Builders of inspection and assembly machines for cleanrooms need to move trays, cameras and fixtures along a straight line without shedding particles on the goods below or beside them. They want a linear module: a complete motor-driven slide that bolts to a machine bed, carries the load on a tool face, and stays closed while it moves. It runs level, two shifts a day. It must be regreased in place without removing any cover, and a runaway at full speed and load must not end metal on metal.

We build linear axes in a small machine shop, and expect to sell 300 of these a year. Tooling may cost €12,000 in all, and one fitter assembles each slide with hand tools. The works cost should stay below €1,400 without the servo motor.

| Item | Target or limit |
|---|---|
| Stroke | 450 mm |
| Payload | 60 kg; centre of mass within 20 mm of the tool face's centre and 50 mm above it |
| Speed, acceleration | 500 mm/s, 5 m/s² at full load |
| Repeatability | 0.02 mm |
| Size with motor and fittings | 960 x 130 x 90 mm at most |
| Mass | 10 kg at most |
| Motor, the customers' standard | 400 W, 200 V servo, 98.5 mm long; 1.27 N m rated, 3.82 N m peak, 3,000 rpm; 60 mm flange, 50 mm pilot, M4 on a 70 mm circle, shaft 14 x 30 mm |
| Machine bed | M5 screws from below on 100 x 80 mm; two 5 mm dowels 400 mm apart |
| Tool face | four M5 on 90 x 88 mm; two 5 mm dowels 88 mm apart |
| Room | ISO class 5, 18 to 28 °C |
| Extraction supply | 10 mm tube on a G3/8 fitting, up to 80 l/min |

## Design

**What 60 kg asks of the drive and guides**

1. *Moving mass.* Payload and carriage are about 61.4 kg. Screw, rotor and coupling have some 7.1e-5 kg m² of inertia, which through a 10 mm lead counts as 7.1e-5 x (2π/0.01)² = 28 kg. Accelerating 89.4 kg at 5 m/s² takes 447 N.

2. *Screw, not belt.* A belt on a 40 mm pulley gets 1.27/0.02 = 63.5 N from this motor, so it would need a reducer of at least 5:1. A rolled 16 x 10 ball screw, driven directly, gives 1.27 x 2π/0.01 x 0.87 = 694 N rated and about 2,080 N peak. It reaches 500 mm/s at exactly 3,000 rpm. A 5 mm lead would need 6,000 rpm. A 20 mm lead gives only 347 N, about what its own load needs before friction. Rolled rather than ground thread serves the cost aim.

3. *Whirling.* With a 13 mm core, and one end held against tilting, the screw whirls near 5,600 rpm over 664 mm: 1.9 times the running speed.

4. *Guides.* Four long miniature blocks stand 54 mm apart along the travel and 64 mm across. Each carries 589/4 = 147 N of weight. Acceleration adds 60 x 5 x 0.095/(2 x 0.054) = 264 N, and the 20 mm offset, through weight and inertia together, up to 185 N. That is 0.6 kN against a rating of 3.72 kN.

**One place left for the motor**

5. The tool pattern is 88 mm wide, so the body becomes 100 mm wide. A 60 mm motor beside it makes 160 mm and breaks the width limit; one below it breaks the height limit. The motor therefore stands in line, which uses length, where there is room.

6. A double-disc coupling rated at 5 N m takes the 3.82 N m peak. Four pilots line up bearing block, retainer, motor plate, housing and motor. Their nominal play adds up to 4 x 0.01 = 0.04 mm of offset; the coupling takes 0.18 mm.

**Closing a slot that the carriage passes through**

7. Bellows that fold to a fifth need 450/4 = 112.5 mm at each end. Only 44 to 47 mm lies there, so the slide would grow to about 1,025 mm, and bellows pump air. A stationary stainless strip, 70 mm wide over a 56 mm slot, adds no length. Magnet strips in the side covers hold its edges down.

8. Inside the carriage the strip rises 11.8 mm over two rollers, and two more lay it down again. At a 120 mm arch radius, 0.15 mm band bends to 190,000 x 0.15/(2 x 120) = 119 MPa; the peak over the rollers is estimated at 175 MPa, still to be tested. Double thickness would double that on every pass.

9. The hold-down rollers stay 0.5 mm above the lying strip, so that tolerances cannot pinch it. All four rollers, and the two holders that carry the hold-down pair, are acetal, which does not score the strip.

10. An elbow in the far end cap draws air from the body. Both bearing blocks leave ways at their sides, so the whole length is under suction. Nothing is airtight; inward flow does the work.

**Keeping screw and guides on one line**

11. The -y rail lies against a milled shoulder, placed within ±0.03 mm of the bearing blocks' dowel holes. The +y rail has 0.2 mm of room and is set by the carriage. Bearing and nut bores are H7, with a position of 0.02 mm.

12. A matched 7001 pair holds the screw at the motor end. The far 6000 bearing slides in its bore. If the screw warms by 20 K it grows 0.15 mm; held at both ends, it would push with about 210,000 x 133 x 0.15/664 = 6.3 kN.

**Stopping a runaway**

13. At 500 mm/s, 89 kg holds 11.1 J. Peak thrust stops it in 11.1/2,080 = 5.3 mm. The limit sensors trip 5.9 mm before the bumpers.

14. Two urethane bumpers at either end take what the drive doesn't stop. If the motor still drove at its peak, a soft pair 18 mm long (480 N/mm) would give about 12 mm, and the carriage cover would have only 8.2 mm before it reached a strip screw. The bumpers are therefore 30 mm long, which makes the soft pair 480 x 18/30 = 288 N/mm. It stops the carriage in 18.6 mm: 288 x 18.6²/2 = 49,800 N mm, which equals 11,100 + 2,080 x 18.6. The cover has 20.2 mm, and the bumpers' screw heads lie 23 mm deep. A stiff pair (576 N/mm) gives 10.8 mm and 6.2 kN. If the drive cuts out and the carriage coasts, the squeeze is 6 to 9 mm. All this is estimated and still to be tested; the test must also show that bumpers squeezed by up to 62% neither buckle nor press on the screw. Urethane keeps its volume: at 62% a bumper swells from 16 to about 16/√0.38 = 26 mm, and the far pair touches the screw at 2 x (18.5 - 8) = 21 mm. A soft pair would therefore press on it. A pair of 500 N/mm gives 12 mm, or 40%, and swells to about 16/√0.6 = 20.7 mm, so softer bumpers are to be turned down. But a bumper bulges most at its middle, and the far pair meets the guide rails at 16.5 mm already, so its size or place must change before release.

**Grease in, cables still**

15. Two flush nipples in the carriage's side feed the nut and the four guide blocks. The four guide ways are equally long, so they share the grease evenly.

16. Three slotted photo sensors sit in an outside rail, where they can be shifted without opening the body. Their leads run under ledges to one keyed socket. Motor power and encoder have keyed sockets of their own. No cable moves. The limits conduct while clear, so a broken lead stops the axis.

**Making 300 a year**

- Base, side covers and sensor rail: extruded 6063-T6, then milled or drilled. At an assumed €3,000, a die costs €10 a slide over the first year, and the base's closed chambers cannot be milled at all. One die serves both side covers.
- Bearing blocks, slider, table, motor plate, end cap and coupling housing: milled 6061-T6, anodised. Moulds or casting dies would overrun the tooling limit.
- Retainer and spacer: turned C45, blackened. Axles: turned 303. Rollers: turned acetal. Roller holders: milled acetal.
- Carriage cover, coupling cover, sensor flag, strip clamps and sensor nuts: laser cut, then bent, countersunk or tapped as needed.
- Strip: cropped and pierced from hard 301 band that comes with rounded edges.
- Bought: motor, coupling, screw with nut, guides, bearings, lock nut, circlip, bumpers, magnets, nipples, O-rings, sensors with harness, elbow and fasteners.

**Putting it together**

1. Seat the -y rail on its shoulder; leave the +y rail snug. Bolt down the fixed block with its bumpers, bearings and retainer.
2. On the bench, join slider, guide blocks, screw, nut and far bearing. Run this drive onto the rails from the far end, tightening the +y rail behind it.
3. Fit spacer and lock nut. Tighten the nut's upper screws with the carriage at the motor end, and the lower ones from the far end. Fit the far block.
4. Put the sensor rail's nuts in the base's slot, then fit side covers, motor plate with housing, end cap, elbow, coupling and motor. Clamp the coupling through the housing's window, then close it.
5. Bolt on the table, fill the grease ways, and drop in the lifting rollers. Lay the strip flat; the two holders press it into its arch. Clamp its ends and fit the carriage cover.
6. Fit sensor rail, sensors and flag.

To change the strip, remove the payload, carriage cover, holders and clamps; the drive stays untouched.

**Check against the brief**

- Stroke: met; 450 mm within 478 mm between bumpers.
- Payload: met by the guides; 0.6 kN on the worst block in normal running, of 3.72 kN.
- Two shifts a day: life not shown. At 0.6 kN throughout, a guide block lasts 50 x (3.72/0.6)³ = 11,900 km, or some 460 days of unbroken full strokes; the buyer must give the real cycle.
- Speed: met; 500 mm/s at 3,000 rpm.
- Acceleration: met by calculation; 447 N of 694 N, with 247 N left for friction.
- Repeatability: to be tested. A 2,500-line encoder gives 10/10,000 = 0.001 mm a count. The nut's axial play isn't specified yet, and must be.
- Size: met; 892 x 118 x 80 mm.
- Mass: estimated at 9.2 kg; to be weighed.
- Motor, bed, tool face and extraction fitting: met; 50 mm pilot and M4 on 70 mm; M5 on 100 x 80 mm, dowels 400 mm apart; M5 on 90 x 88 mm, dowels 88 mm apart; G3/8 with 10 mm tube.
- Room temperature: open. The far bearing takes up the growth, but over these 10 K the screw still shifts the carriage by up to 11.5e-6 x 580 x 10 = 0.07 mm. Unless the buyer needs the 0.02 mm only at a steady temperature, a linear scale must be added.
- ISO class 5 within 80 l/min: to be tested; about 60 l/min is expected.
- Regreasing in place: met.
- Runaway: to be tested before release, with 60 kg at 500 mm/s, both coasting and with the motor still driving at its peak 2,080 N. By calculation the driven squeeze is 18.6 mm at most, within 20.2 mm of room. A pair that soft would press on the screw at the far end, so the bumpers' stiffness has to be measured too: at least 500 N/mm a pair. The far pair must first be given room to swell. With a stiff pair, 6.2 - 2.1 = 4.1 kN slows the load, and one guide block may see about 3.2 kN, close to its rating, so the guides need checking after a crash.
- Works cost and tooling: not costed; quotes must be set against €1,400 and €12,000 before release. Three extrusion dies (€9,000 at the assumed price), a rolled screw and bought guides serve them.

Trade-offs: there is no holding brake, so the slide is for level use only. The bed must be open from below, or take an adaptor plate. After a limit trips, only about 0.5 mm, or 1 ms, is left for the drive to react before the bumpers help.

design.py (build123d, millimetres) builds the pieces and their assembly, and ends with product, the parts list, where each made piece names the folder of its shop programs. Its other words: bodies: what moves as one, the first standing still; joins: how the copies of a body hold; joints: a tree, each at 0 in the pose drawn; stops: copies that meet at the end of a range; couples: gears, screws, belts and cables; cables: drawn only; order: each copy with the way it comes from, and how far; show: about six seconds of the product at work; stands: false if it is held, hung or bolted down; mounted: what a wall, door or bench holds; bends: pressed aside as the other moves; carries: the load of its use; yearly: how many are made in a year; spec: the ratings, loads, sizes and flows of such a product; drives: what moves each axis; tools: tool points with their payload; unit: two parts of one bought reducer or screw; tolerances: datums, sizes and fits that matter, by piece. Part 1 of 2:

FILE: design.py
"""Cleanroom ball-screw slide: 100 mm body, 450 mm stroke, inline 400 W servo.

x runs from the motor plate's inner face to the far end, the sensors are on +y, and the base's underside is z = 0.
"""
import math

from build123d import *


# Main sizes
STROKE = 450
LENGTH = 691  # base, side covers and sensor rail
WIDTH = 100
HALF = WIDTH / 2
BODY_H = 60
BODY_R = 6  # top corners of the body
AXIS_Z = 35  # screw and motor
HOME_X = 119  # carriage centre at the home sensor
LEAD = 10
LEAD_IN = 0.5  # chamfer of bores, spigots and plate edges
PILOT_PLAY = 0.02  # comes off each spigot
BORE_ZONE = 0.02  # position of the three bores that keep the screw in line with the guides

# Threads (ISO 261), clearance holes (ISO 273), counterbores and countersinks
G38 = 16.66  # G3/8, ISO 228
PITCH = {3: 0.5, 4: 0.7, 5: 0.8, 12: 1, G38: 1.337}
TAP_DRILL = {3: 2.5, 4: 3.3, 5: 4.2, G38: 15.25}
CLEAR = {3: 3.4, 4: 4.5, 5: 5.5}
CBORE = {3: 6, 4: 8, 5: 10}
CSINK = {3: 6.8, 4: 9}
RUN_OUT = 3  # pitches drilled past a blind thread
CAP_HEAD = {3: (5.5, 3, 2.5), 4: (7, 4, 3), 5: (8.5, 5, 4)}  # ISO 4762: diameter, height, key
BUTTON_HEAD = {3: (5.7, 1.65, 2), 4: (7.6, 2.2, 2.5)}  # ISO 7380
SUNK_HEAD = {3: (6.72, 1.86, 2), 4: (8.96, 2.48, 2.5)}  # ISO 10642
LOW_HEAD = (6, 0.8, 1.5)  # M3 with an ultra-low head
DOWEL_D, DOWEL_L = 4, 12
PRESS = 0.03  # comes off each hole that a pin is pressed into
DOWEL_SLIP = DOWEL_D + 0.02  # hole of the piece that lifts off
DOWEL_DEPTH = 7


def pair(x, y):
    return [(x, -y), (x, y)]


def four(x, y):
    return [(-x, -y), (x, -y), (x, y), (-x, y)]


def diagonal(circle):
    """Four places at 45 degrees on a bolt circle."""
    return four(circle / 2 * math.sqrt(0.5), circle / 2 * math.sqrt(0.5))


def shifted(places, du, dv=0):
    return [(u + du, v + dv) for u, v in places]


def about_axis(places):
    return [(y, AXIS_Z + z) for y, z in places]


# Guides: two miniature 12 rails with two long blocks each
RAIL_L, RAIL_W, RAIL_H, RAIL_X, RAIL_Y = 625, 12, 8, 31, 32
RAIL_PITCH, RAIL_HOLES, RAIL_SINK = 25, 25, 4.5
RAIL_END = (RAIL_L - (RAIL_HOLES - 1) * RAIL_PITCH) / 2
RAIL_SCREWS = [(RAIL_X + RAIL_END + k * RAIL_PITCH, y) for y in (-RAIL_Y, RAIL_Y) for k in range(RAIL_HOLES)]
GUIDE_L, GUIDE_STEEL_L, GUIDE_W, GUIDE_H, GUIDE_GAP = 45.4, 32.4, 27, 13, 3
GUIDE_HOLES, GUIDE_THREAD = four(10, 10), 3.5
GUIDE_X = 27  # from the carriage centre
GUIDES = four(GUIDE_X, RAIL_Y)
RAIL_FLOAT = 0.2  # the -y rail lies against its shoulder; the +y rail has this room, and is lined up by the carriage

# Base extrusion; its section and holes
SEAT_Z = 24  # milled seat of rails and bearing blocks
SHOULDER_Y, SHOULDER_Z = RAIL_Y + RAIL_W / 2, 25.5
SHOULDER_PLACE = 0.03  # plus or minus, from the dowel holes of the bearing blocks
TROUGH_Y, TROUGH_FLOOR_Y, TROUGH_Z, TROUGH_KNEE_Z = 24, 20, 13, 19
RELIEF_Y, RELIEF_H = 20, 0.6  # the base stands on its two outer bands
LAP_Z, SIDE_WALL = 16, 2.5  # rebate for the side covers
SIDE_SLOT_Z, SIDE_SLOT = 10, (3.4, 1.5, 5.8, 4.8)  # T-slot for M3 nuts: mouth, lip, width, depth
CHAMBERS = [(2, 19.5, 4.5, 9.5), (23, 34, 3, 7.5), (26, 36, 10.5, 16.5)]  # y0, y1, z0, z1
LEDGE = SEAT_Z - CHAMBERS[-1][3]
FOOT_SCREW_Y, FOOT_PITCH, FOOT_THREAD = 40, 100, 10  # machine face: twelve M5 on 100 x 80, and two 5 H7 dowel holes 400 apart
FOOT_SCREWS = [place for k in range(6) for place in pair(LENGTH / 2 + (k - 2.5) * FOOT_PITCH, FOOT_SCREW_Y)]
FOOT_DOWELS, FOOT_DOWEL_D = [(LENGTH / 2 + k * FOOT_PITCH, -FOOT_SCREW_Y) for k in (-2, 2)], 5
DIE_R = 0.4  # least corner of an extrusion
END_Z = 0.5  # lower edge of motor plate and end cap: only the base seats on the machine
LOW_PORTS, HIGH_PORTS = [(-40, 6.5), (40, 6.5)], [(-42, 19.5), (42, 19.5)]  # y, z of the end screws
PORT_THREAD = 13

# Side covers
COVER_GAP = 0.2
SLOT_Y = 28  # half the slot that the carriage runs in
RECESS_Y, STRIP_Z = 36, 59.5
LIP_Z = 56
MAGNET_Y, MAGNET_W, MAGNET_T, MAGNET_PLAY = 32, 5, 1.5, 0.1
COVER_PORT, COVER_PORT_R, COVER_PORT_SLIT = (43, 53), 4.2, 1.7
COVER_PORTS = [(-COVER_PORT[0], COVER_PORT[1]), COVER_PORT]
SIDE_SCREW_Z, SIDE_SCREW_PITCH, SIDE_THREAD = 22, 180, 6.5
SIDE_SCREW_X = [(k - 1.5) * SIDE_SCREW_PITCH for k in range(4)]  # from the middle

# Motor plate, coupling housing and its cover
PLATE_T, CROWN_W, CROWN_H, CROWN_R, CROWN_ROOT_R = 10, 71, 68, 5, 2
PILOT_D = 50  # 60 mm servo flange; the plate's bore and the retainer have it too
HOUSING_L, FRAME, FRAME_R = 55, 60, 5.5
HOUSING_BORE, SPIGOT_L, PILOT_DEPTH = 45, 3, 3.5
HOUSING_SCREWS, HOUSING_THREAD = about_axis(four(24.5, 19)), 13
MOTOR_SCREWS, MOTOR_THREAD = about_axis(diagonal(70)), 11  # 60 mm servo flange: M4 on a 70 circle
PLATE_GRIP = 4.5  # left under the screw heads
LID, LID_R, LID_T, LID_PLAY = 45, 3, 2.5, 0.15
LID_SCREWS, LID_THREAD = [(-17.5, 17.5), (17.5, -17.5)], 6.5
PRY_R = 3  # half-round notch to lift the cover
WINDOW_L, WINDOW_W, WINDOW_R, WINDOW_AT = 34, 29, 4.5, (1.5, 1.5)
HOUSING_X = -PLATE_T - HOUSING_L / 2
MOTOR_X = -PLATE_T - HOUSING_L

# End cap and suction port
CAP_T = 4
ELBOW_Y, ELBOW_Z, ELBOW_STUD = -39, 39, 6.5
BODY_EARTH, BODY_WASHER = HIGH_PORTS[:1], (4.3, 8, 0.5)  # earth screw under the elbow and its DIN 6798 washer

# Bearing blocks
FIXED_L, FAR_L = 24, 19  # from the base's ends
SET_BACK = 0.3  # so that the end plates seat on the base
TOWER_Y, FOOT_Y, FOOT_T, BELLY_Y, BELLY_Z = SLOT_Y - 0.5, SHOULDER_Y - 0.1, 6, 19, 16
BLOCK_SCREW_Y = 32.5
FIXED_SCREWS = pair(5, BLOCK_SCREW_Y) + pair(FIXED_L - 5, BLOCK_SCREW_Y)
FIXED_DOWELS = pair(FIXED_L / 2, BLOCK_SCREW_Y)
FAR_SCREWS, FAR_DOWELS = pair(5, BLOCK_SCREW_Y), pair(FAR_L - 5.5, BLOCK_SCREW_Y)
FAR_X = LENGTH - FAR_L
BLOCK_SCREWS, BLOCK_DOWELS = FIXED_SCREWS + shifted(FAR_SCREWS, FAR_X), FIXED_DOWELS + shifted(FAR_DOWELS, FAR_X)
THRUST_BEARING, FAR_BEARING, ROLLER_BEARING = (12, 28, 8), (10, 26, 8), (3, 7, 3)  # 7001, 6000, 683: bore, outside, width
SHOULDER_X, SHOULDER_BORE = 20, 23  # where the bearing pair stops
PAIR_X = SHOULDER_X - 2 * THRUST_BEARING[2]  # where the retainer and the spacer bear on it
RETAINER_GAP = 1  # the flange stays clear of base and block, even on a pair that is 0.5 narrow
NOSE_L = PAIR_X + RETAINER_GAP
RETAINER_T, RETAINER_BORE, RETAINER_RECESS = 4, 18, 2
RETAINER_SCREWS, RETAINER_THREAD = diagonal(37), 8
SPACER_D, SPACER_BORE, SPACER_L = 17, 12.03, 10
LOCK_NUT_D, LOCK_NUT_AF, LOCK_NUT_L = 22, 19, 9

BUMPER_D, BUMPER_L, BUMPER_GRIP, BUMPER_THREAD = 16, 30, 4, 7
FIXED_BUMPERS = about_axis([(-19, 11), (19, 11)])  # meet the slider's end face, above the guide blocks
FAR_BUMPERS = about_axis([(-18.5, 0), (18.5, 0)])  # meet the nut's flange, between its screws, and clear the rails beside them

# Ball screw 16 x 10 with standard fixed and floating ends
SCREW_D, SCREW_L = 16, 655
JOURNAL_L, JOURNAL_THREAD, DRIVE_D, DRIVE_L, TAIL_L = 36, 14, 10, 15, 11
GROOVE_D, GROOVE_W = 9.6, 1.1  # DIN 471 10 x 1
NUT_D, NUT_L, NUT_FLANGE_D, NUT_FLANGE_T, NUT_FLATS, NUT_CIRCLE = 28, 57, 48, 10, 40, 38  # DIN 69051
NUT_SCREWS, NUT_THREAD = about_axis(diagonal(NUT_CIRCLE)), 11.5

# Double-disc coupling, which takes 0.18 of offset between the shafts
COUPLING_D, HUB_L, DISC_L, MIDDLE_L, HUB_SCREW_Y, HUB_SEAT, HUB_SLIT = 34, 12.5, 3, 7, 11.5, 4, 1.2
DISC_BORE, HUB_GAP = 16, 1  # round the motor's shaft; to the journal's end
COUPLING_X = SHOULDER_X - JOURNAL_L - HUB_GAP - HUB_L - DISC_L - MIDDLE_L / 2

# Servo motor; x from its mounting face
MOTOR_L, MOTOR_FLANGE_T, MOTOR_FLUTE, MOTOR_GRIP = 98.5, 6.5, 21, 2.5
MOTOR_SHAFT_D, MOTOR_SHAFT_L = 14, 30
STATOR_X, STATOR_L, STATOR_D, ROTOR_D = -64, 50, 50, 28
MOTOR_BEARING_D, MOTOR_BEARING_W, MOTOR_BEARING_X = 30, 8, (-10, -76)
ENCODER_X, ENCODER_L, ENCODER_D = -92, 14, 44
POWER_HOOD = (-68.5, -61, -44, 18, 15.5, 12, 12)  # rear foot, rear top, front, half width at foot and top, height at rear and front
ENCODER_HOOD = (-98, -91, -78.5, 13, 11, 12, 10.5)
HOOD_LEAN = 0.3  # of each hood's front
POWER_SOCKET, POWER_PINS = (POWER_HOOD[2] - HOOD_LEAN, 0, FRAME / 2 + 5.5), (4, 4.2, 6)  # in the power hood; poles, pitch, height
ENCODER_SOCKET, ENCODER_PINS = (-MOTOR_L, 0, 13), (9, 2, 5)  # in the rear face
SOCKET_DEPTH, SOCKET_WALL = 5.5, 1
LEADS_X = POWER_SOCKET[0] - SOCKET_DEPTH - SOCKET_WALL  # where the winding's leads leave the socket
EARTH_POINT, EARTH_THREAD, LUG_T, WASHER_T = (LEADS_X - 7.5, 9.5, FRAME / 2 + 1), 6.5, 0.8, 0.4  # inside the power hood

# Slider; x from the carriage centre
SLIDER_L, KEEL_Z, WING_Y, WING_T, NECK_Y, NECK_Z = 100, 16, 46, 7, SLOT_Y - 1, 54
KEEL_Y = RAIL_Y - GUIDE_W / 2  # the keel's sides are the shoulders of both rows of blocks, and take the yaw moment either way
WING_Z, WING_R = SEAT_Z + GUIDE_H, 1
NUT_BORE_L, SCREW_BORE = 47.5, 20
SLIDER_SCREWS = [(x + u, y + v) for x, y in GUIDES for u, v in GUIDE_HOLES]
TABLE_SCREWS, TABLE_THREAD, TABLE_GRIP = four(28, 20), 11, 4.5
TABLE_DOWELS = [(30, 11), (-30, 0)]

# Two sunk nipples in the table's side feed grooves in the slider's top, inside one O-ring: one the guides, one the nut
NIPPLE_X, NIPPLE_Z, NIPPLE_SPOT, NIPPLE_HOLE_L = 5, 66.5, 8.5, 5
NIPPLE_D, NIPPLE_L, NIPPLE_HEAD_D, NIPPLE_HEAD_T = 6, 4, 8, 1.5  # DIN 3405 A, drive-in
NIPPLES = [(-NIPPLE_X, NIPPLE_Z), (NIPPLE_X, NIPPLE_Z)]
NIPPLE_WAY, GREASE_WAY, GREASE_GROOVE, LUBE_PORT = 4, 2.5, 1.5, 2
INLET_Y = -11  # where both ways come down out of the table
INLETS = [(x, INLET_Y) for x, _ in NIPPLES]
JOINT_RING, JOINT_GROOVE = (44, 1.5), (2, 1.15)  # O-ring: bore, cord; its groove: width, depth
JOINT_R = JOINT_RING[0] / 2 + JOINT_RING[1] - JOINT_GROOVE[0] / 2  # middle of the groove
NUT_PORT_X = 16  # lube hole in the top of the nut's body, over its ball track
# The four ways to the guide blocks are equally long: down the neck, out along the wing, and down into each block's inner end cap
GUIDE_PORT_X, RISER_Y, DUCT_Z, PLUG_L, PLUG_THREAD = 8, 17, WING_Z + WING_T / 2, 4, 5.5
GUIDE_PORTS, RISERS = four(GUIDE_PORT_X, RAIL_Y), four(GUIDE_PORT_X, RISER_Y)
DUCTS, DUCT_L = [(-GUIDE_PORT_X, DUCT_Z), (GUIDE_PORT_X, DUCT_Z)], WING_Y - RISER_Y + 1.5
PORT_RING, PORT_SEAT = (2.5, 1), 0.8  # O-ring on each block: bore, cord; depth of its seat
GREASE_GROOVES = [[INLETS[0], (-NIPPLE_X, 0), (0, 0)], [(0, -RISER_Y), (0, RISER_Y)], RISERS[:2], RISERS[2:], [INLETS[1], (NUT_PORT_X, 0)]]

# Sealing strip and its rollers
STRIP_W, STRIP_END = 70, 0.5
STRIP_T = 0.15
ARCH_R, ARCH_ANGLE = 120, 18  # the strip springs into this arch inside the carriage
ARCH_RUN = (2 * ARCH_R + STRIP_T) * math.sin(math.radians(ARCH_ANGLE))
ARCH_RISE = (2 * ARCH_R + STRIP_T) * (1 - math.cos(math.radians(ARCH_ANGLE)))
ARCH_Z = STRIP_Z + ARCH_RISE - ARCH_R  # centre of the crown
ROLLER_D, ROLLER_L, ROLLER_BORE = 10, 44, 5
ROLLER_PLAY = 0.5  # over the lying strip, so that no tolerance pinches it
ROLLER_GRIP = 0.06  # press of a bearing in the acetal
ROLLER_Z = STRIP_Z + STRIP_T + ROLLER_PLAY + ROLLER_D / 2
HOLD_X = ARCH_RUN - math.sqrt((ARCH_R - ROLLER_D / 2) ** 2 - (ARCH_R - ROLLER_D / 2 - ROLLER_PLAY) ** 2)
LIFT_X = math.sqrt((ARCH_R - ROLLER_D / 2) ** 2 - (ROLLER_Z - ARCH_Z) ** 2)
ROLLER_X = [-LIFT_X, LIFT_X, -HOLD_X, HOLD_X]  # two lift the strip, two lay it down
POCKET_L, POCKET_W, POCKET_R, POCKET_Z = 12, 47, 3.2, 59
AXLE_D, AXLE_L, AXLE_CHAMFER = 4, 62, 0.3  # each roller turns on one shouldered axle
AXLE_JOURNAL, AXLE_PLAY = ROLLER_BEARING[0] - 0.01, 0.2  # slip fit in the bearings; end play between them
BEARING_Y = ROLLER_L / 2 - ROLLER_BEARING[2]
AXLE_SHOULDER = BEARING_Y - AXLE_PLAY / 2
AXLE_SLOT = (3.05, AXLE_L + 2, 1.3)  # width, length, corner: its ends keep the roller off the pocket's walls
AXLE_SCREWS, AXLE_SCREW_L = [(-27.5, 65), (27.5, 65)], 8  # y, z: set screws that keep an axle in its holder
CLAMP_L, CLAMP_W, CLAMP_T = 11, 71, 2
CLAMP_SCREW_X, CLAMP_SCREW_Y, CLAMP_THREAD, STRIP_HOLE = 5, 20, 9, 5

# Table, roller holders and carriage cover; x from the carriage centre
CARRIAGE_L, CARRIAGE_R, TABLE_Z, PAD_Z = 150, 5, BODY_H + 1, 80
PAD_L, PAD_Y = 100, 41
TOOL_SCREWS, TOOL_THREAD = four(45, 44), 10  # tool face: M5 on 90 x 88
TOOL_DOWELS, TOOL_DOWEL_D = pair(0, 44), 5
HOOD_T, HOOD_BEND_R, HOOD_Z, HOOD_PLAY, HOOD_RELIEF, FLAP_Y = 1, 1, 78.5, 0.2, 0.8, 41
FLAP_Z = 62.5  # passes over a strip clamp when the bumpers give
BAR_Y, BRIDGE_L, FLOOR_R, FLOOR_FILLET = 37, 72, ARCH_R - 1.6, 3  # channel under the strip
ARM_X, ARM_Z, CRUTCH_R = CARRIAGE_L / 2 - HOOD_T, 68, 5.5
HOLDER_Z, HOLDER_Y, HOLDER_GRIP, HOLDER_CHAMFER = 62, BAR_Y - 0.2, 4, 0.8
HOLDER_STEP_X, HOLDER_STEP_Z = 59, 64.5  # room for the rising strip
HOLDER_SCREWS = pair(56, 44.5) + pair(67, 44.5)
HOOD_SCREWS, HOOD_THREAD = [(-34, 72), (34, 72)], 9  # y, z: low-head screws near the ends of each flap, which is too thin for a countersink

# Sensor rail, sensors and flag; the rail's y from its middle
TRACK_W, TRACK_WALL, TRACK_OPEN = 18, 2, 10.6
TRACK_Y, CHANNEL_Y = HALF + TRACK_W / 2, TRACK_W / 2 - TRACK_WALL
TRACK_Z, TRACK_FLOOR_Z, TRACK_LIP_Z, SENSOR_Z, TRACK_TOP_Z = 1, 3, 11, 12.5, 18
TRACK_SCREW_X, TRACK_HOLE = [25, LENGTH - 25], 4.2
SENSOR_W, SENSOR_TAB, SENSOR_FORK, SENSOR_BODY, SENSOR_PINS, SENSOR_SLOT = 13.6, 7.3, 13.8, 22, 28.4, 5
SENSOR_TAB_T, SENSOR_BODY_H, SENSOR_H, SENSOR_PIN_Z = 3.5, 7, 15.5, 2
SENSOR_SCREWS, SENSOR_HOLE = pair(3.6, 3.5), 3.5  # the M3 screws in these holes
SENSORS = [(113.4, -1), (113.6, 1), (572.5, 1)]  # negative limit, home, positive limit: x of the tab's end, way of the pins
NUT_PLATE_L, NUT_PLATE_T = 7, 2.5
TRACK_LEDGE_Z, TRACK_LEDGE_T = TRACK_LIP_Z - NUT_PLATE_T - 0.3, 1  # ledges carry the loose nuts, and the leads lie under them
SENSOR_PIN, SENSOR_PIN_PITCH, SENSOR_PIN_BARE = (1.2, 0.8), 2.54, 4.2
SENSOR_GUARD_L, SENSOR_GUARD_T = 4, 1.4  # a cheek each side of the pins
PLUG_W, PLUG_LENGTH, PLUG_Z, PLUG_KEY = TRACK_OPEN - 0.2, 9, (-1.1, 3.4), 3  # a lead's plug passes under the nuts and between the lips
SOCKET_L, SOCKET_H, SOCKET_THREAD, SOCKET_PINS = 12.5, 7.8, 7, (5, 1.25, 4)
SOCKET_X, LEAD_D, LEAD_SLACK = 9, 1.8, 6  # its screw; the leads, and the loop that lets a sensor slide outward
FLAG_W, FLAG_T, FLAG_R = 14, 1.5, 1.5
FLAG_TOP_Z, FLAG_STEP_Z, FLAG_TIP_Z = 74, 59, SENSOR_Z + SENSOR_BODY_H + 2
FLAG_SCREWS, FLAG_THREAD = [(-3.5, 69), (3.5, 69)], 7.5  # x, z

# The bumpers end the travel 6 past the limit sensors: the way in which peak thrust stops 60 kg from 500 mm/s
TRAVEL = [FIXED_L + BUMPER_L + SLIDER_L / 2 - HOME_X, FAR_X - BUMPER_L - NUT_FLANGE_T - SLIDER_L / 2 - HOME_X]

UP, DOWN, AHEAD, BACK, LEFT, RIGHT = (0, 0, 1), (0, 0, -1), (1, 0, 0), (-1, 0, 0), (0, 1, 0), (0, -1, 0)
ON_FLOOR, FROM_TOP = (Align.CENTER, Align.CENTER, Align.MIN), (Align.CENTER, Align.CENTER, Align.MAX)


def facing(way, point):
    """A place whose z points that way: out of the face that a hole or screw goes into."""
    return Location(Plane(origin=point, x_dir=LEFT if way[0] else AHEAD, z_dir=way))


def on_x(x, way, places):
    return [facing(way, (x, y, z)) for y, z in places]


def on_y(y, way, places):
    return [facing(way, (x, y, z)) for x, z in places]


def on_z(z, way, places):
    return [facing(way, (x, y, z)) for x, y in places]


def rounded(corners):
    """A sketch through corners (u, v) or (u, v, radius)."""
    with BuildSketch() as sketch:
        Polygon(*[c[:2] for c in corners], align=None)
        for radius in sorted({c[2] for c in corners if len(c) > 2 and c[2]}):
            fillet([sketch.vertices().sort_by_distance((*c[:2], 0))[0] for c in corners if c[2:] == (radius,)], radius)
    return sketch.sketch


def both_sides(half):
    """A right half's corners, followed by their mirror image."""
    return half + [(-u, *rest) for u, *rest in reversed(half)]


def turned(profile):
    """A solid of revolution about z through (diameter, z)."""
    with BuildPart() as solid:
        with BuildSketch(Plane.XZ):
            Polygon(*[(d / 2, z) for d, z in profile], align=None)
        revolve(axis=Axis.Z)
    return solid.part


def drill_depth(size, thread):
    return thread + RUN_OUT * PITCH[size]


def tapped(size, thread):
    """A blind thread with its drilled run-out."""
    deep = drill_depth(size, thread)
    return turned([(0, 0), (size, 0), (size, -thread), (TAP_DRILL[size], -thread), (TAP_DRILL[size], -deep), (0, -deep)])


def bored(d, depth, lead=0):
    """A plain hole, with a lead-in at its mouth."""
    mouth = [(d + 2 * lead, 0), (d, -lead)] if lead else [(d, 0)]
    return turned([(0, 0), *mouth, (d, -depth), (0, -depth)])


def counterbored(size, depth, grip):
    return turned([(0, 0), (CBORE[size], 0), (CBORE[size], grip - depth), (CLEAR[size], grip - depth), (CLEAR[size], -depth), (0, -depth)])


def countersunk(size, depth, hole=None):
    hole = hole or CLEAR[size]
    return bored(hole, depth, (CSINK[size] - hole) / 2)


def cut(tool, places):
    with Locations(*places):
        add(tool, mode=Mode.SUBTRACT)


# ---------------------------------------------------------------- body


def base_section(stock=0):
    """Outline and chambers of the base; the extrusion carries stock on the underside, the seats and the shoulders."""
    r, edge = DIE_R, DIE_R if stock else 0
    mouth, lip, wide, deep = SIDE_SLOT
    side = [(-mouth / 2, 0), (-mouth / 2, lip), (-wide / 2, lip), (-wide / 2, deep)]
    side = [(HALF - v, SIDE_SLOT_Z + u, r) for u, v in both_sides(side)]
    half = [(RELIEF_Y, RELIEF_H, r), (RELIEF_Y, -stock, edge), (HALF, -stock, edge), *side, (HALF, LAP_Z, r),
            (HALF - SIDE_WALL, LAP_Z, r), (HALF - SIDE_WALL, SHOULDER_Z, r), (SHOULDER_Y - stock, SHOULDER_Z, edge),
            (SHOULDER_Y - stock, SEAT_Z + stock, edge), (TROUGH_Y, SEAT_Z + stock, edge), (TROUGH_Y, TROUGH_KNEE_Z, 3), (TROUGH_FLOOR_Y, TROUGH_Z, 3)]
    with BuildSketch() as section:
        add(rounded(both_sides(half)))
        for y0, y1, z0, z1 in CHAMBERS:
            with Locations(((y0 + y1) / 2, (z0 + z1) / 2), (-(y0 + y1) / 2, (z0 + z1) / 2)):
                RectangleRounded(y1 - y0, z1 - z0, 1, mode=Mode.SUBTRACT)
    return section.sketch


def make_base():
    with BuildPart() as base:
        with BuildSketch(Plane.YZ):
            add(base_section())
        extrude(amount=LENGTH)
        with Locations((0, SHOULDER_Y, SEAT_Z)):
            Box(LENGTH, RAIL_FLOAT, SHOULDER_Z - SEAT_Z, align=Align.MIN, mode=Mode.SUBTRACT)
        cut(bored(3, LEDGE), on_z(SEAT_Z, UP, RAIL_SCREWS))  # tapped through the ledge
        cut(bored(5, LEDGE), on_z(SEAT_Z, UP, BLOCK_SCREWS))
        cut(bored(DOWEL_D - PRESS, LEDGE, 0.3), on_z(SEAT_Z, UP, BLOCK_DOWELS))
        cut(tapped(5, FOOT_THREAD), on_z(0, DOWN, FOOT_SCREWS))
        cut(bored(FOOT_DOWEL_D, DOWEL_DEPTH, 0.3), on_z(0, DOWN, FOOT_DOWELS))
        cut(tapped(5, PORT_THREAD), on_x(0, BACK, LOW_PORTS + HIGH_PORTS))
        cut(tapped(4, PORT_THREAD), on_x(LENGTH, AHEAD, LOW_PORTS + BODY_EARTH))
        side = [(LENGTH / 2 + x, SIDE_SCREW_Z) for x in SIDE_SCREW_X]
        cut(tapped(3, SIDE_THREAD), on_y(HALF - SIDE_WALL, LEFT, side) + on_y(SIDE_WALL - HALF, RIGHT, side))
    return base.part


def side_cover_section():
    r, inner, foot = DIE_R, HALF - SIDE_WALL, LAP_Z + COVER_GAP
    y0, y1 = MAGNET_Y - MAGNET_W / 2 - MAGNET_PLAY, MAGNET_Y + MAGNET_W / 2 + MAGNET_PLAY
    port_y, port_z = COVER_PORT
    with BuildSketch() as section:
        add(rounded([(inner, foot, r), (HALF, foot, r), (HALF, BODY_H, BODY_R), (RECESS_Y, BODY_H), (RECESS_Y, STRIP_Z), (y1, STRIP_Z),
                     (y1, STRIP_Z - MAGNET_T), (y0, STRIP_Z - MAGNET_T), (y0, STRIP_Z), (SLOT_Y, STRIP_Z, r), (SLOT_Y, LIP_Z, r),
                     (port_y - COVER_PORT_R, LIP_Z, 1), (port_y - COVER_PORT_R, port_z - COVER_PORT_R, COVER_PORT_R), (inner, port_z - COVER_PORT_R, 1)]))
        with Locations(COVER_PORT):  # open screw port
            Circle(TAP_DRILL[4] / 2, mode=Mode.SUBTRACT)
            Rectangle(COVER_PORT_R + 1, COVER_PORT_SLIT, rotation=45, align=(Align.MAX, Align.CENTER), mode=Mode.SUBTRACT)
    return section.sketch


def make_side_cover():
    with BuildPart() as cover:
        with BuildSketch(Plane.YZ):
            add(side_cover_section())
        extrude(amount=LENGTH / 2, both=True)
        cut(bored(4, PORT_THREAD), on_x(-LENGTH / 2, BACK, [COVER_PORT]) + on_x(LENGTH / 2, AHEAD, [COVER_PORT]))
        cut(countersunk(3, SIDE_WALL), on_y(HALF, LEFT, [(x, SIDE_SCREW_Z) for x in SIDE_SCREW_X]))
    return cover.part


def motor_plate_outline():
    return rounded(both_sides([(HALF, END_Z, 1), (HALF, BODY_H, BODY_R), (CROWN_W / 2, BODY_H, CROWN_ROOT_R), (CROWN_W / 2, CROWN_H, CROWN_R)]))


def make_motor_plate():
    with BuildPart() as plate:
        with BuildSketch(Plane.YZ):
            add(motor_plate_outline())
        extrude(amount=-PLATE_T)
        cut(bored(PILOT_D, PLATE_T, LEAD_IN), on_x(0, AHEAD, [(0, AXIS_Z)]))
        chamfer(plate.faces().sort_by(Axis.X)[0].edges(), LEAD_IN)
        cut(counterbored(5, PLATE_T, PLATE_GRIP), on_x(0, AHEAD, HOUSING_SCREWS) + on_x(-PLATE_T, BACK, LOW_PORTS + HIGH_PORTS))
        cut(counterbored(4, PLATE_T, PLATE_GRIP), on_x(-PLATE_T, BACK, COVER_PORTS))
    return plate.part


def end_cap_outline():
    return rounded(both_sides([(HALF, END_Z, 1), (HALF, BODY_H, BODY_R)]))


def make_end_cap():
    with BuildPart() as cap:
        with BuildSketch(Plane.YZ):
            add(end_cap_outline())
        extrude(amount=CAP_T)
        chamfer(cap.faces().sort_by(Axis.X)[-1].edges(), LEAD_IN)
        cut(countersunk(4, CAP_T), on_x(CAP_T, AHEAD, LOW_PORTS + COVER_PORTS))
        cut(bored(CLEAR[4], CAP_T), on_x(CAP_T, AHEAD, BODY_EARTH))
        cut(bored(G38, CAP_T), on_x(CAP_T, AHEAD, [(ELBOW_Y, ELBOW_Z)]))
    return cap.part


def lid_recess():
    with BuildSketch() as recess:
        RectangleRounded(LID + 2 * LID_PLAY, LID + 2 * LID_PLAY, LID_R + LID_PLAY)
        with Locations((LID / 2, 0)):
            Circle(PRY_R)
    return recess.sketch


def make_coupling_housing():
    top, end = AXIS_Z + FRAME / 2, HOUSING_L / 2
    with BuildPart() as housing:
        with BuildSketch(Plane.YZ):
            with Locations((0, AXIS_Z)):
                RectangleRounded(FRAME, FRAME, FRAME_R)
        extrude(amount=end, both=True)
        with Locations(facing(AHEAD, (end, 0, AXIS_Z))):
            Cylinder((PILOT_D - PILOT_PLAY) / 2, SPIGOT_L, align=ON_FLOOR)
        chamfer(housing.faces().sort_by(Axis.X)[-1].edges(), LEAD_IN)
        cut(bored(HOUSING_BORE, HOUSING_L + SPIGOT_L), on_x(-end, BACK, [(0, AXIS_Z)]))
        cut(bored(PILOT_D, PILOT_DEPTH, LEAD_IN), on_x(-end, BACK, [(0, AXIS_Z)]))
        with BuildSketch(Plane.XY.offset(top)):
            add(lid_recess())
        extrude(amount=-LID_T, mode=Mode.SUBTRACT)
        with BuildSketch(Plane.XY.offset(top)):
            with Locations(WINDOW_AT):  # over the coupling's clamp screws
                RectangleRounded(WINDOW_L, WINDOW_W, WINDOW_R)
        extrude(amount=-FRAME / 2, mode=Mode.SUBTRACT)
        cut(tapped(3, LID_THREAD), on_z(top - LID_T, UP, LID_SCREWS))
        cut(tapped(4, MOTOR_THREAD), on_x(-end, BACK, MOTOR_SCREWS))
        cut(tapped(5, HOUSING_THREAD), on_x(end, AHEAD, HOUSING_SCREWS))
    return housing.part


def make_coupling_cover():
    with BuildPart() as lid:
        with BuildSketch():
            RectangleRounded(LID, LID, LID_R)
        extrude(amount=LID_T)
        cut(countersunk(3, LID_T), on_z(LID_T, UP, LID_SCREWS))
    return lid.part


# ---------------------------------------------------------------- screw supports


def support(start, end, screws):
    """A bearing block that stands on the rail seats and closes the slot under the strip's end."""
    with BuildPart() as block:
        with BuildSketch(Plane.YZ.offset(start)):
            Polygon(*both_sides([(BELLY_Y, BELLY_Z), (BELLY_Y, SEAT_Z), (FOOT_Y, SEAT_Z), (FOOT_Y, SEAT_Z + FOOT_T),
                                 (TOWER_Y, SEAT_Z + FOOT_T), (TOWER_Y, STRIP_Z)]), align=None)
        extrude(amount=end - start)
        cut(bored(CLEAR[5], FOOT_T), on_z(SEAT_Z, DOWN, screws))
    return block.part


def make_fixed_block():
    with BuildPart() as block:
        add(support(SET_BACK, FIXED_L, FIXED_SCREWS))
        cut(bored(THRUST_BEARING[1], SHOULDER_X - SET_BACK, LEAD_IN), on_x(SET_BACK, BACK, [(0, AXIS_Z)]))
        cut(bored(SHOULDER_BORE, FIXED_L), on_x(0, BACK, [(0, AXIS_Z)]))
        cut(bored(DOWEL_SLIP, FOOT_T, 0.3), on_z(SEAT_Z, DOWN, FIXED_DOWELS))
        cut(tapped(4, RETAINER_THREAD), on_x(SET_BACK, BACK, about_axis(RETAINER_SCREWS)))
        cut(tapped(4, CLAMP_THREAD), on_z(STRIP_Z, UP, pair(CLAMP_SCREW_X, CLAMP_SCREW_Y)))
        cut(tapped(3, BUMPER_THREAD), on_x(FIXED_L, AHEAD, FIXED_BUMPERS))
    return block.part


def make_far_block():
    with BuildPart() as block:
        add(support(0, FAR_L - SET_BACK, FAR_SCREWS))
        cut(bored(FAR_BEARING[1], FAR_L, LEAD_IN), on_x(0, BACK, [(0, AXIS_Z)]))  # the outer ring floats in it
        cut(bored(DOWEL_SLIP, FOOT_T, 0.3), on_z(SEAT_Z + FOOT_T, UP, FAR_DOWELS))
        cut(tapped(4, CLAMP_THREAD), on_z(STRIP_Z, UP, pair(FAR_L - CLAMP_SCREW_X, CLAMP_SCREW_Y)))
        cut(tapped(3, BUMPER_THREAD), on_x(0, BACK, FAR_BUMPERS))
    return block.part


def make_bearing_retainer():
    with BuildPart() as retainer:
        Cylinder((PILOT_D - PILOT_PLAY) / 2, RETAINER_T, align=FROM_TOP)  # centres the motor plate
        Cylinder((THRUST_BEARING[1] - PILOT_PLAY) / 2, NOSE_L, align=ON_FLOOR)  # presses on the outer rings
        ends = retainer.faces().filter_by(Axis.Z).sort_by(Axis.Z)
        chamfer(ends[0].edges() + ends[-1].edges(), LEAD_IN)
        Hole(RETAINER_BORE / 2)
        cut(bored(SHOULDER_BORE, RETAINER_RECESS), [facing(UP, (0, 0, NOSE_L))])
        cut(bored(CLEAR[4], RETAINER_T), on_z(0, UP, RETAINER_SCREWS))
    return retainer.part


def make_bearing_spacer():
    with BuildPart() as spacer:
        Cylinder(SPACER_D / 2, SPACER_L, align=ON_FLOOR)
        Hole(SPACER_BORE / 2)
        chamfer(spacer.edges().filter_by(GeomType.CIRCLE), 0.3)
    return spacer.part


# ---------------------------------------------------------------- carriage


def make_slider():
    with BuildPart() as slider:
        with BuildSketch(Plane.XY.offset(WING_Z)):
            RectangleRounded(SLIDER_L, 2 * WING_Y, WING_R)
        extrude(amount=WING_T)
        with Locations((0, 0, WING_Z)):
            Box(SLIDER_L, 2 * KEEL_Y, WING_Z - KEEL_Z, align=FROM_TOP)
            Box(SLIDER_L, 2 * NECK_Y, NECK_Z - WING_Z, align=ON_FLOOR)
        chamfer(slider.faces().sort_by(Axis.Z)[0].edges(), LEAD_IN)
        cut(bored(NUT_D, NUT_BORE_L, LEAD_IN), on_x(SLIDER_L / 2, AHEAD, [(0, AXIS_Z)]))
        cut(bored(SCREW_BORE, SLIDER_L), on_x(SLIDER_L / 2, AHEAD, [(0, AXIS_Z)]))
        cut(tapped(5, NUT_THREAD), on_x(SLIDER_L / 2, AHEAD, NUT_SCREWS))
        cut(counterbored(3, NECK_Z - WING_Z, WING_T), on_z(NECK_Z, UP, SLIDER_SCREWS))
        cut(tapped(5, TABLE_THREAD), on_z(NECK_Z, UP, TABLE_SCREWS))
        cut(bored(DOWEL_D - PRESS, DOWEL_L / 2, 0.3), on_z(NECK_Z, UP, TABLE_DOWELS))
        with BuildSketch(Plane.XY.offset(NECK_Z)):  # grease grooves
            for line in GREASE_GROOVES:
                for (x0, y0), (x1, y1) in zip(line, line[1:]):
                    SlotCenterPoint(((x0 + x1) / 2, (y0 + y1) / 2), (x1, y1), GREASE_WAY)
        extrude(amount=-GREASE_GROOVE, mode=Mode.SUBTRACT)
        with BuildSketch(Plane.XY.offset(NECK_Z)):  # groove of the O-ring round them
            Circle(JOINT_R + JOINT_GROOVE[0] / 2)
            Circle(JOINT_R - JOINT_GROOVE[0] / 2, mode=Mode.SUBTRACT)
        extrude(amount=-JOINT_GROOVE[1], mode=Mode.SUBTRACT)
        cut(bored(GREASE_WAY, NECK_Z - AXIS_Z), on_z(NECK_Z, UP, [(NUT_PORT_X, 0)]))
        cut(bored(GREASE_WAY, NECK_Z - DUCT_Z), on_z(NECK_Z, UP, RISERS))
        for duct in (bored(TAP_DRILL[4], DUCT_L), bored(4, PLUG_THREAD)):  # tapped for a plug
            cut(duct, on_y(WING_Y, LEFT, DUCTS) + on_y(-WING_Y, RIGHT, DUCTS))
        cut(bored(LUBE_PORT, DUCT_Z - WING_Z), on_z(WING_Z, DOWN, GUIDE_PORTS))
    return slider.part


def table_outline():
    half = [(ARM_X, -HALF, CARRIAGE_R), (ARM_X, -BAR_Y), (BRIDGE_L / 2, -BAR_Y, CRUTCH_R), (BRIDGE_L / 2, BAR_Y, CRUTCH_R), (ARM_X, BAR_Y), (ARM_X, HALF, CARRIAGE_R)]
    return rounded(both_sides(half))


def make_table():
    with BuildPart() as table:
        with BuildSketch(Plane.XY.offset(TABLE_Z)):
            add(table_outline())
        extrude(amount=PAD_Z - TABLE_Z)
        with Locations((0, 0, TABLE_Z)):  # neck through the slot
            Box(BRIDGE_L, 2 * NECK_Y, TABLE_Z - NECK_Z, align=FROM_TOP)
        with Locations((0, 0, HOOD_Z)):  # the two pads stand through the cover
            Box(PAD_L, 2 * PAD_Y, PAD_Z - HOOD_Z, align=ON_FLOOR, mode=Mode.SUBTRACT)
        with Locations((-PAD_L, 0, ARM_Z), (PAD_L, 0, ARM_Z)):  # seats of the roller holders
            Box(PAD_L, WIDTH, PAD_Z - ARM_Z, align=ON_FLOOR, mode=Mode.SUBTRACT)
        with BuildSketch(Plane.YZ):  # channel that follows the strip's arch
            with Locations((0, ARCH_Z + FLOOR_R)):
                RectangleRounded(2 * BAR_Y, 2 * (PAD_Z - NECK_Z), FLOOR_FILLET, align=(Align.CENTER, Align.MIN))
        revolve(axis=Axis((0, 0, ARCH_Z), LEFT), mode=Mode.SUBTRACT)
        with BuildSketch(Plane.XY.offset(POCKET_Z)):
            with Locations((-LIFT_X, 0), (LIFT_X, 0)):
                RectangleRounded(POCKET_L, POCKET_W, POCKET_R)
        extrude(amount=PAD_Z - POCKET_Z, mode=Mode.SUBTRACT)
        with BuildSketch(Plane.XY.offset(ROLLER_Z - AXLE_JOURNAL / 2)):  # the strip keeps the axles down in these slots
            with Locations((-LIFT_X, 0), (LIFT_X, 0)):
                RectangleRounded(*AXLE_SLOT)
        extrude(amount=PAD_Z - ROLLER_Z, mode=Mode.SUBTRACT)
        cut(counterbored(5, PAD_Z - NECK_Z, TABLE_GRIP), on_z(PAD_Z, UP, TABLE_SCREWS))
        cut(bored(DOWEL_SLIP, DOWEL_DEPTH, 0.3), on_z(NECK_Z, DOWN, TABLE_DOWELS))
        cut(tapped(5, TOOL_THREAD), on_z(PAD_Z, UP, TOOL_SCREWS))
        cut(bored(TOOL_DOWEL_D, DOWEL_DEPTH), on_z(PAD_Z, UP, TOOL_DOWELS))
        cut(bored(3, ARM_Z - TABLE_Z), on_z(ARM_Z, UP, HOLDER_SCREWS + [(-x, y) for x, y in HOLDER_SCREWS]))
        cut(tapped(3, FLAG_THREAD), on_y(HALF, LEFT, FLAG_SCREWS))
        for d, deep in ((NIPPLE_SPOT, NIPPLE_HEAD_T), (NIPPLE_D - PRESS, NIPPLE_HEAD_T + NIPPLE_HOLE_L), (NIPPLE_WAY, HALF + INLET_Y + NIPPLE_WAY / 2)):
            cut(bored(d, deep), on_y(-HALF, RIGHT, NIPPLES))
        cut(bored(GREASE_WAY, NIPPLE_Z - NECK_Z), on_z(NECK_Z, DOWN, INLETS))
    return table.part


def holder_outline():
    return rounded([(PAD_L / 2, -HALF), (ARM_X, -HALF, CARRIAGE_R), (ARM_X, HALF, CARRIAGE_R), (PAD_L / 2, HALF)])


def make_roller_holder():
    with BuildPart() as holder:
        with BuildSketch(Plane.XY.offset(ARM_Z)):
            add(holder_outline())
        extrude(amount=HOOD_Z - ARM_Z)
        with Locations(((PAD_L / 2 + ARM_X) / 2, 0, ARM_Z)):  # fits between the table's arms
            Box(ARM_X - PAD_L / 2, 2 * HOLDER_Y, ARM_Z - HOLDER_Z, align=FROM_TOP)
        with Locations((HOLDER_STEP_X, 0, HOLDER_STEP_Z)):
            Box(HOLDER_STEP_X, WIDTH, HOLDER_STEP_Z, align=(Align.MAX, Align.CENTER, Align.MAX), mode=Mode.SUBTRACT)
        chamfer(holder.faces().sort_by(Axis.Z)[-1].edges(), HOLDER_CHAMFER)  # clears the cover's bend
        with BuildSketch(Plane.XY.offset(HOLDER_Z)):
            with Locations((HOLD_X, 0)):
                RectangleRounded(POCKET_L, POCKET_W, POCKET_R)
        extrude(amount=HOOD_Z - HOLDER_Z, mode=Mode.SUBTRACT)
        with BuildSketch(Plane.XY.offset(HOLDER_Z)):  # the strip presses the axle up into this slot
            with Locations((HOLD_X, 0)):
                RectangleRounded(*AXLE_SLOT)
        extrude(amount=ROLLER_Z + AXLE_JOURNAL / 2 - HOLDER_Z, mode=Mode.SUBTRACT)
        cut(bored(3, ARM_X - HOLD_X), on_x(ARM_X, AHEAD, AXLE_SCREWS))
        cut(counterbored(3, HOOD_Z - ARM_Z, HOLDER_GRIP), on_z(HOOD_Z, UP, HOLDER_SCREWS))
        cut(tapped(3, HOOD_THREAD), on_x(ARM_X, AHEAD, HOOD_SCREWS))
    return holder.part


def make_strip_roller():
    _, seat, width = ROLLER_BEARING
    with BuildPart() as roller:
        Cylinder(ROLLER_D / 2, ROLLER_L)
        chamfer(roller.edges().filter_by(GeomType.CIRCLE), 0.3)
        Hole(ROLLER_BORE / 2)
        cut(bored(seat - ROLLER_GRIP, width, 0.3), [facing(UP, (0, 0, ROLLER_L / 2)), facing(DOWN, (0, 0, -ROLLER_L / 2))])
    return roller.part


def make_roller_axle():
    with BuildPart() as axle:
        Cylinder(AXLE_JOURNAL / 2, AXLE_L)
        chamfer(axle.edges().filter_by(GeomType.CIRCLE), AXLE_CHAMFER)
        Cylinder(AXLE_D / 2, 2 * AXLE_SHOULDER)  # between the inner rings
    return axle.part


def hood_outline(tip):
    """The carriage cover from above, with its two end flaps reaching to tip."""
    # A relief is cut beside each fold
    end, root, pad_x, pad_y = CARRIAGE_L / 2, ARM_X - HOOD_BEND_R - 0.5, PAD_L / 2 + HOOD_PLAY, PAD_Y - HOOD_PLAY
    side = [(pad_x, pad_y), (pad_x, HALF), (end, HALF, CARRIAGE_R), (end, FLAP_Y + HOOD_RELIEF), (root, FLAP_Y + HOOD_RELIEF), (root, FLAP_Y), (tip, FLAP_Y)]
    return rounded(both_sides([(x, -y, *r) for x, y, *r in side] + side[::-1]))


def make_carriage_cover():
    bend_x, bend_z = ARM_X - HOOD_BEND_R, HOOD_Z - HOOD_BEND_R
    with BuildPart() as hood:
        with BuildSketch(Plane.XY.offset(HOOD_Z)):
            add(hood_outline(bend_x))
        extrude(amount=HOOD_T)
        with BuildSketch(Plane.XZ):  # the flaps, folded down
            with Locations((bend_x, bend_z)):
                Circle(HOOD_BEND_R + HOOD_T)
                Circle(HOOD_BEND_R, mode=Mode.SUBTRACT)
                Rectangle(FLAP_Y, FLAP_Y, align=Align.MIN, mode=Mode.INTERSECT)
            with Locations((ARM_X, FLAP_Z)):
                Rectangle(HOOD_T, bend_z - FLAP_Z, align=Align.MIN)
            mirror(about=Plane.YZ)
        extrude(amount=FLAP_Y, both=True)
        cut(bored(CLEAR[3], HOOD_T), on_x(CARRIAGE_L / 2, AHEAD, HOOD_SCREWS) + on_x(-CARRIAGE_L / 2, BACK, HOOD_SCREWS))
    return hood.part


def make_sealing_strip():
    def face_line(lift):
        knee = ARCH_R + lift
        x, z = knee * math.sin(math.radians(ARCH_ANGLE)), ARCH_Z - STRIP_Z + knee * math.cos(math.radians(ARCH_ANGLE))
        hollow = ARCH_R + STRIP_T - lift
        return [Edge.make_line((STRIP_END, lift), (HOME_X - ARCH_RUN, lift)),
                *RadiusArc((HOME_X - ARCH_RUN, lift), (HOME_X - x, z), -hollow).edges(),
                *RadiusArc((HOME_X - x, z), (HOME_X + x, z), knee).edges(),
                *RadiusArc((HOME_X + x, z), (HOME_X + ARCH_RUN, lift), -hollow).edges(),
                Edge.make_line((HOME_X + ARCH_RUN, lift), (LENGTH - STRIP_END, lift))]

    with BuildPart() as strip:
        with BuildSketch(Plane.XZ):
            with BuildLine():
                add(face_line(0) + face_line(STRIP_T))
                for x in (STRIP_END, LENGTH - STRIP_END):
                    Line((x, 0), (x, STRIP_T))
            make_face()
        extrude(amount=STRIP_W / 2, both=True)
        cut(bored(STRIP_HOLE, STRIP_T), on_z(STRIP_T, UP, pair(CLAMP_SCREW_X, CLAMP_SCREW_Y) + pair(LENGTH - CLAMP_SCREW_X, CLAMP_SCREW_Y)))
    return strip.part


def make_strip_clamp():
    with BuildPart() as clamp:
        with BuildSketch():
            with Locations((CLAMP_L / 2, 0)):
                RectangleRounded(CLAMP_L, CLAMP_W, 0.5)
            with Locations(*pair(CLAMP_SCREW_X, CLAMP_SCREW_Y)):
                Circle(CLEAR[4] / 2, mode=Mode.SUBTRACT)
        extrude(amount=CLAMP_T)
    return clamp.part


# ---------------------------------------------------------------- sensors


def sensor_rail_section():
    outer, inner, lip, r = TRACK_W / 2, CHANNEL_Y, TRACK_OPEN / 2, DIE_R
    ledge = [(inner, TRACK_LEDGE_Z), (lip, TRACK_LEDGE_Z, r), (lip, TRACK_LEDGE_Z - TRACK_LEDGE_T, r), (inner, TRACK_LEDGE_Z - TRACK_LEDGE_T)]
    half = [(outer, TRACK_Z, r), (outer, TRACK_TOP_Z, r), (inner + LEAD_IN, TRACK_TOP_Z), (inner, TRACK_TOP_Z - LEAD_IN), (inner, SENSOR_Z),
            (lip, SENSOR_Z, r), (lip, TRACK_LIP_Z, r), (inner, TRACK_LIP_Z), *ledge, (inner, TRACK_FLOOR_Z, r)]
    return rounded(both_sides(half))


def make_sensor_rail():
    screws = [(x, SIDE_SLOT_Z) for x in TRACK_SCREW_X]
    with BuildPart() as rail:
        with BuildSketch(Plane.YZ):
            add(sensor_rail_section())
        extrude(amount=LENGTH)
        cut(bored(CSINK[3], TRACK_W - TRACK_WALL), on_y(TRACK_W / 2, LEFT, screws))  # way for the screw, which notches lips and ledges
        cut(countersunk(3, TRACK_WALL, TRACK_HOLE), on_y(-CHANNEL_Y, LEFT, screws))
        cut(countersunk(3, TRACK_FLOOR_Z - TRACK_Z, TRACK_HOLE), on_z(TRACK_Z, DOWN, [(SOCKET_X, 0)]))
    return rail.part


def make_sensor_nut():
    with BuildPart() as nut:
        with BuildSketch():
            RectangleRounded(NUT_PLATE_L, SENSOR_W, 1)
            with Locations(*[(0, y) for _, y in SENSOR_SCREWS]):
                Circle(3 / 2, mode=Mode.SUBTRACT)  # M3
        extrude(amount=NUT_PLATE_T)
    return nut.part

def make_sensor_flag():
    inside, outside = FLAG_R, FLAG_R + FLAG_T
    blade = TRACK_Y - FLAG_T / 2
    with BuildPart() as flag:
        with BuildSketch(Plane.YZ):
            add(rounded([(HALF, FLAG_TOP_Z), (HALF, FLAG_STEP_Z, outside), (blade, FLAG_STEP_Z, inside), (blade, FLAG_TIP_Z), (blade + FLAG_T, FLAG_TIP_Z),
                         (blade + FLAG_T, FLAG_STEP_Z + FLAG_T, outside), (HALF + FLAG_T, FLAG_STEP_Z + FLAG_T, inside), (HALF + FLAG_T, FLAG_TOP_Z)]))
        extrude(amount=FLAG_W / 2, both=True)
        cut(bored(CLEAR[3], FLAG_T), on_y(HALF + FLAG_T, LEFT, FLAG_SCREWS))
    return flag.part


# ---------------------------------------------------------------- bought: servo motor, on its axis, with x = 0 at its mounting face


def motor_hood(rear, rear_top, front, foot, top, rear_h, front_h):
    deck = FRAME / 2
    with BuildPart() as hood:
        with BuildSketch(Plane.XZ):
            Polygon((rear, deck), (front, deck), (front - HOOD_LEAN, deck + front_h), (rear_top, deck + rear_h), align=None)
        extrude(amount=foot, both=True)
        with BuildSketch(Plane.YZ):
            Polygon(*both_sides([(foot, deck), (top, deck + rear_h), (top, FRAME)]), align=None)
        extrude(amount=-MOTOR_L, mode=Mode.INTERSECT)
        fillet([e for e in hood.edges() if e.center().Z > deck + 1], 1.7)
    return hood.part


def keyed_room(poles, pitch, height):
    """The room for a keyed plug, with its pins left standing."""
    with BuildPart() as room:
        with BuildSketch():
            Rectangle(poles * pitch + 1.6, height)
            with Locations((pitch / 2, height / 2)):
                Rectangle(1.2, 1.6, mode=Mode.SUBTRACT)
        extrude(amount=-SOCKET_DEPTH)
        with Locations((0, 0, -SOCKET_DEPTH)):
            with GridLocations(pitch, 1, poles, 1):
                Box(pitch / 3, pitch / 3, SOCKET_DEPTH - 1, align=ON_FLOOR, mode=Mode.SUBTRACT)
    return room.part


def socket_shell(poles, pitch, height, proud=0):
    with BuildPart() as shell:
        with BuildSketch(Plane.XY.offset(proud)):
            RectangleRounded(poles * pitch + 1.6 + 2 * SOCKET_WALL, height + 2 * SOCKET_WALL, SOCKET_WALL)
        extrude(amount=-proud - SOCKET_DEPTH - SOCKET_WALL)
    return shell.part


def make_motor_socket(*pins):
    with BuildPart() as socket:
        add(socket_shell(*pins))
        add(keyed_room(*pins), mode=Mode.SUBTRACT)
    return socket.part


def make_motor_frame():
    half, flute = FRAME / 2, MOTOR_FLUTE
    side = [(flute, -half, 2.5), (flute, -flute, 2), (half, -flute, 2), (half, flute, 2), (flute, flute, 2), (flute, half, 2.5)]
    with BuildPart() as frame:
        with BuildSketch(Plane.YZ):
            add(rounded(both_sides(side)))
        extrude(amount=-MOTOR_L)
        chamfer(frame.faces().sort_by(Axis.X)[0].edges(), LEAD_IN)
        with BuildSketch(Plane.YZ):
            RectangleRounded(FRAME, FRAME, FRAME_R)
        extrude(amount=-MOTOR_FLANGE_T)
        with Locations(facing(AHEAD, (0, 0, 0))):
            add(turned([(0, 0), (PILOT_D - PILOT_PLAY, 0), (PILOT_D - PILOT_PLAY, 2.5), (PILOT_D - 1, 3), (0, 3)]))
        add([motor_hood(*POWER_HOOD), motor_hood(*ENCODER_HOOD)])
        for x, d, length in [(STATOR_X - 2, STATOR_D, STATOR_L + 4), (ENCODER_X, ENCODER_D, ENCODER_L), (ENCODER_X, MOTOR_SHAFT_D + 1, MOTOR_L),
                             *[(x, MOTOR_BEARING_D, MOTOR_BEARING_W) for x in MOTOR_BEARING_X]]:
            cut(bored(d, length), [facing(BACK, (x, 0, 0))])
        cut(turned([(0, 0), (7.4, 0), (7.4, MOTOR_GRIP - MOTOR_FLANGE_T), (CLEAR[4], MOTOR_GRIP - MOTOR_FLANGE_T), (CLEAR[4], -MOTOR_FLANGE_T), (0, -MOTOR_FLANGE_T)]),
            on_x(-MOTOR_FLANGE_T, BACK, shifted(MOTOR_SCREWS, 0, -AXIS_Z)))
        cut(socket_shell(*POWER_PINS, HOOD_LEAN), [facing(AHEAD, POWER_SOCKET)])
        cut(socket_shell(*ENCODER_PINS), [facing(BACK, ENCODER_SOCKET)])
        for z, wide, high in ((STATOR_D / 2 - 2, 10, 10), (EARTH_POINT[2], 27, 7)):  # room for the leads
            with Locations((LEADS_X, 0, z)):
                Box(11, wide, high, align=(Align.MAX, Align.CENTER, Align.MIN), mode=Mode.SUBTRACT)
        cut(bored(3, EARTH_THREAD), [facing(UP, EARTH_POINT)])
    return frame.part


def make_earth_lug():
    with BuildPart() as lug:
        with BuildSketch():
            Circle(3)
            Rectangle(5.5, 2.6, align=(Align.MIN, Align.CENTER))
            Circle(CLEAR[3] / 2, mode=Mode.SUBTRACT)
        extrude(amount=LUG_T)
        with Locations((4.5, 0, 0)):  # crimp
            Box(2, 2.6, 2.4, align=ON_FLOOR)
    return lug.part


def make_motor_stator():
    with BuildPart() as stator:
        with BuildSketch(Plane.YZ.offset(STATOR_X)):
            Circle(STATOR_D / 2)
            Circle(ROTOR_D / 2 + 0.5, mode=Mode.SUBTRACT)
            with PolarLocations(ROTOR_D / 2, 12):
                Rectangle(6, 1.2, mode=Mode.SUBTRACT)  # twelve slots between the coils
        extrude(amount=STATOR_L)
    return stator.part


def make_motor_rotor():
    shaft, disc = MOTOR_SHAFT_D, ENCODER_X + ENCODER_L - 3
    with BuildPart() as rotor:
        with Locations(facing(AHEAD, (0, 0, 0))):
            add(turned([(0, disc - 1), (30, disc - 1), (30, disc), (shaft, disc), (shaft, STATOR_X), (ROTOR_D, STATOR_X), (ROTOR_D, STATOR_X + STATOR_L),
                        (shaft, STATOR_X + STATOR_L), (shaft, MOTOR_SHAFT_L - 0.5), (shaft - 1, MOTOR_SHAFT_L), (0, MOTOR_SHAFT_L)]))
    return rotor.part


def make_encoder_board():
    with BuildPart() as board:
        with Locations(facing(AHEAD, (ENCODER_X + 6, 0, 0))):
            Cylinder(ENCODER_D / 2, 1.6, align=ON_FLOOR)
            with Locations((0, -12, 1.6)):
                Box(8, 6, 1.6, align=ON_FLOOR)  # read head over the disc
            Box(9, 9, 1.5, align=FROM_TOP)
    return board.part


def make_coupling_hub(bore):
    with BuildPart() as hub:
        with Locations(facing(AHEAD, (0, 0, 0))):
            Cylinder(COUPLING_D / 2, HUB_L)
            Hole(bore / 2)
        chamfer(hub.edges().filter_by(GeomType.CIRCLE), LEAD_IN)
        Box(HUB_L, COUPLING_D, HUB_SLIT, align=(Align.CENTER, Align.MIN, Align.CENTER), mode=Mode.SUBTRACT)
        cut(bored(7.4, COUPLING_D / 2), [facing(DOWN, (0, HUB_SCREW_Y, HUB_SEAT))])
        cut(bored(CLEAR[4], HUB_SEAT), [facing(UP, (0, HUB_SCREW_Y, HUB_SEAT))])
        cut(bored(4, COUPLING_D / 2), [facing(UP, (0, HUB_SCREW_Y, 0))])
    return hub.part


def make_coupling_disc():
    with BuildPart() as disc:
        with BuildSketch(Plane.YZ):
            Circle(COUPLING_D / 2 - 0.5)
            Circle(DISC_BORE / 2, mode=Mode.SUBTRACT)
        extrude(amount=0.5, both=True)
        for way, start in ((1, 45), (-1, 135)):  # bolted to a hub and to the middle ring in turn
            with BuildSketch(Plane.YZ):
                with PolarLocations(12.5, 2, start):
                    Circle(3)
            extrude(amount=way * DISC_L / 2)
    return disc.part


# ---------------------------------------------------------------- bought: screw, guides and bearings


def make_ball_screw():  # drawn without its ball track
    journal, tail, relief, end = THRUST_BEARING[0], FAR_BEARING[0], JOURNAL_THREAD - JOURNAL_L, -JOURNAL_L - DRIVE_L
    groove = SCREW_L + FAR_BEARING[2]
    return turned([(0, end), (DRIVE_D - 1, end), (DRIVE_D, end + 0.5), (DRIVE_D, -JOURNAL_L), (journal, -JOURNAL_L), (journal, relief), (journal - 1.4, relief),
                   (journal - 1.4, relief + 1.5), (journal, relief + 1.5), (journal, 0), (SCREW_D - 1.6, 0), (SCREW_D, 0.8), (SCREW_D, SCREW_L - 0.8),
                   (SCREW_D - 1.6, SCREW_L), (tail, SCREW_L), (tail, groove), (GROOVE_D, groove), (GROOVE_D, groove + GROOVE_W), (tail, groove + GROOVE_W),
                   (tail, SCREW_L + TAIL_L - 0.5), (tail - 1, SCREW_L + TAIL_L), (0, SCREW_L + TAIL_L)])
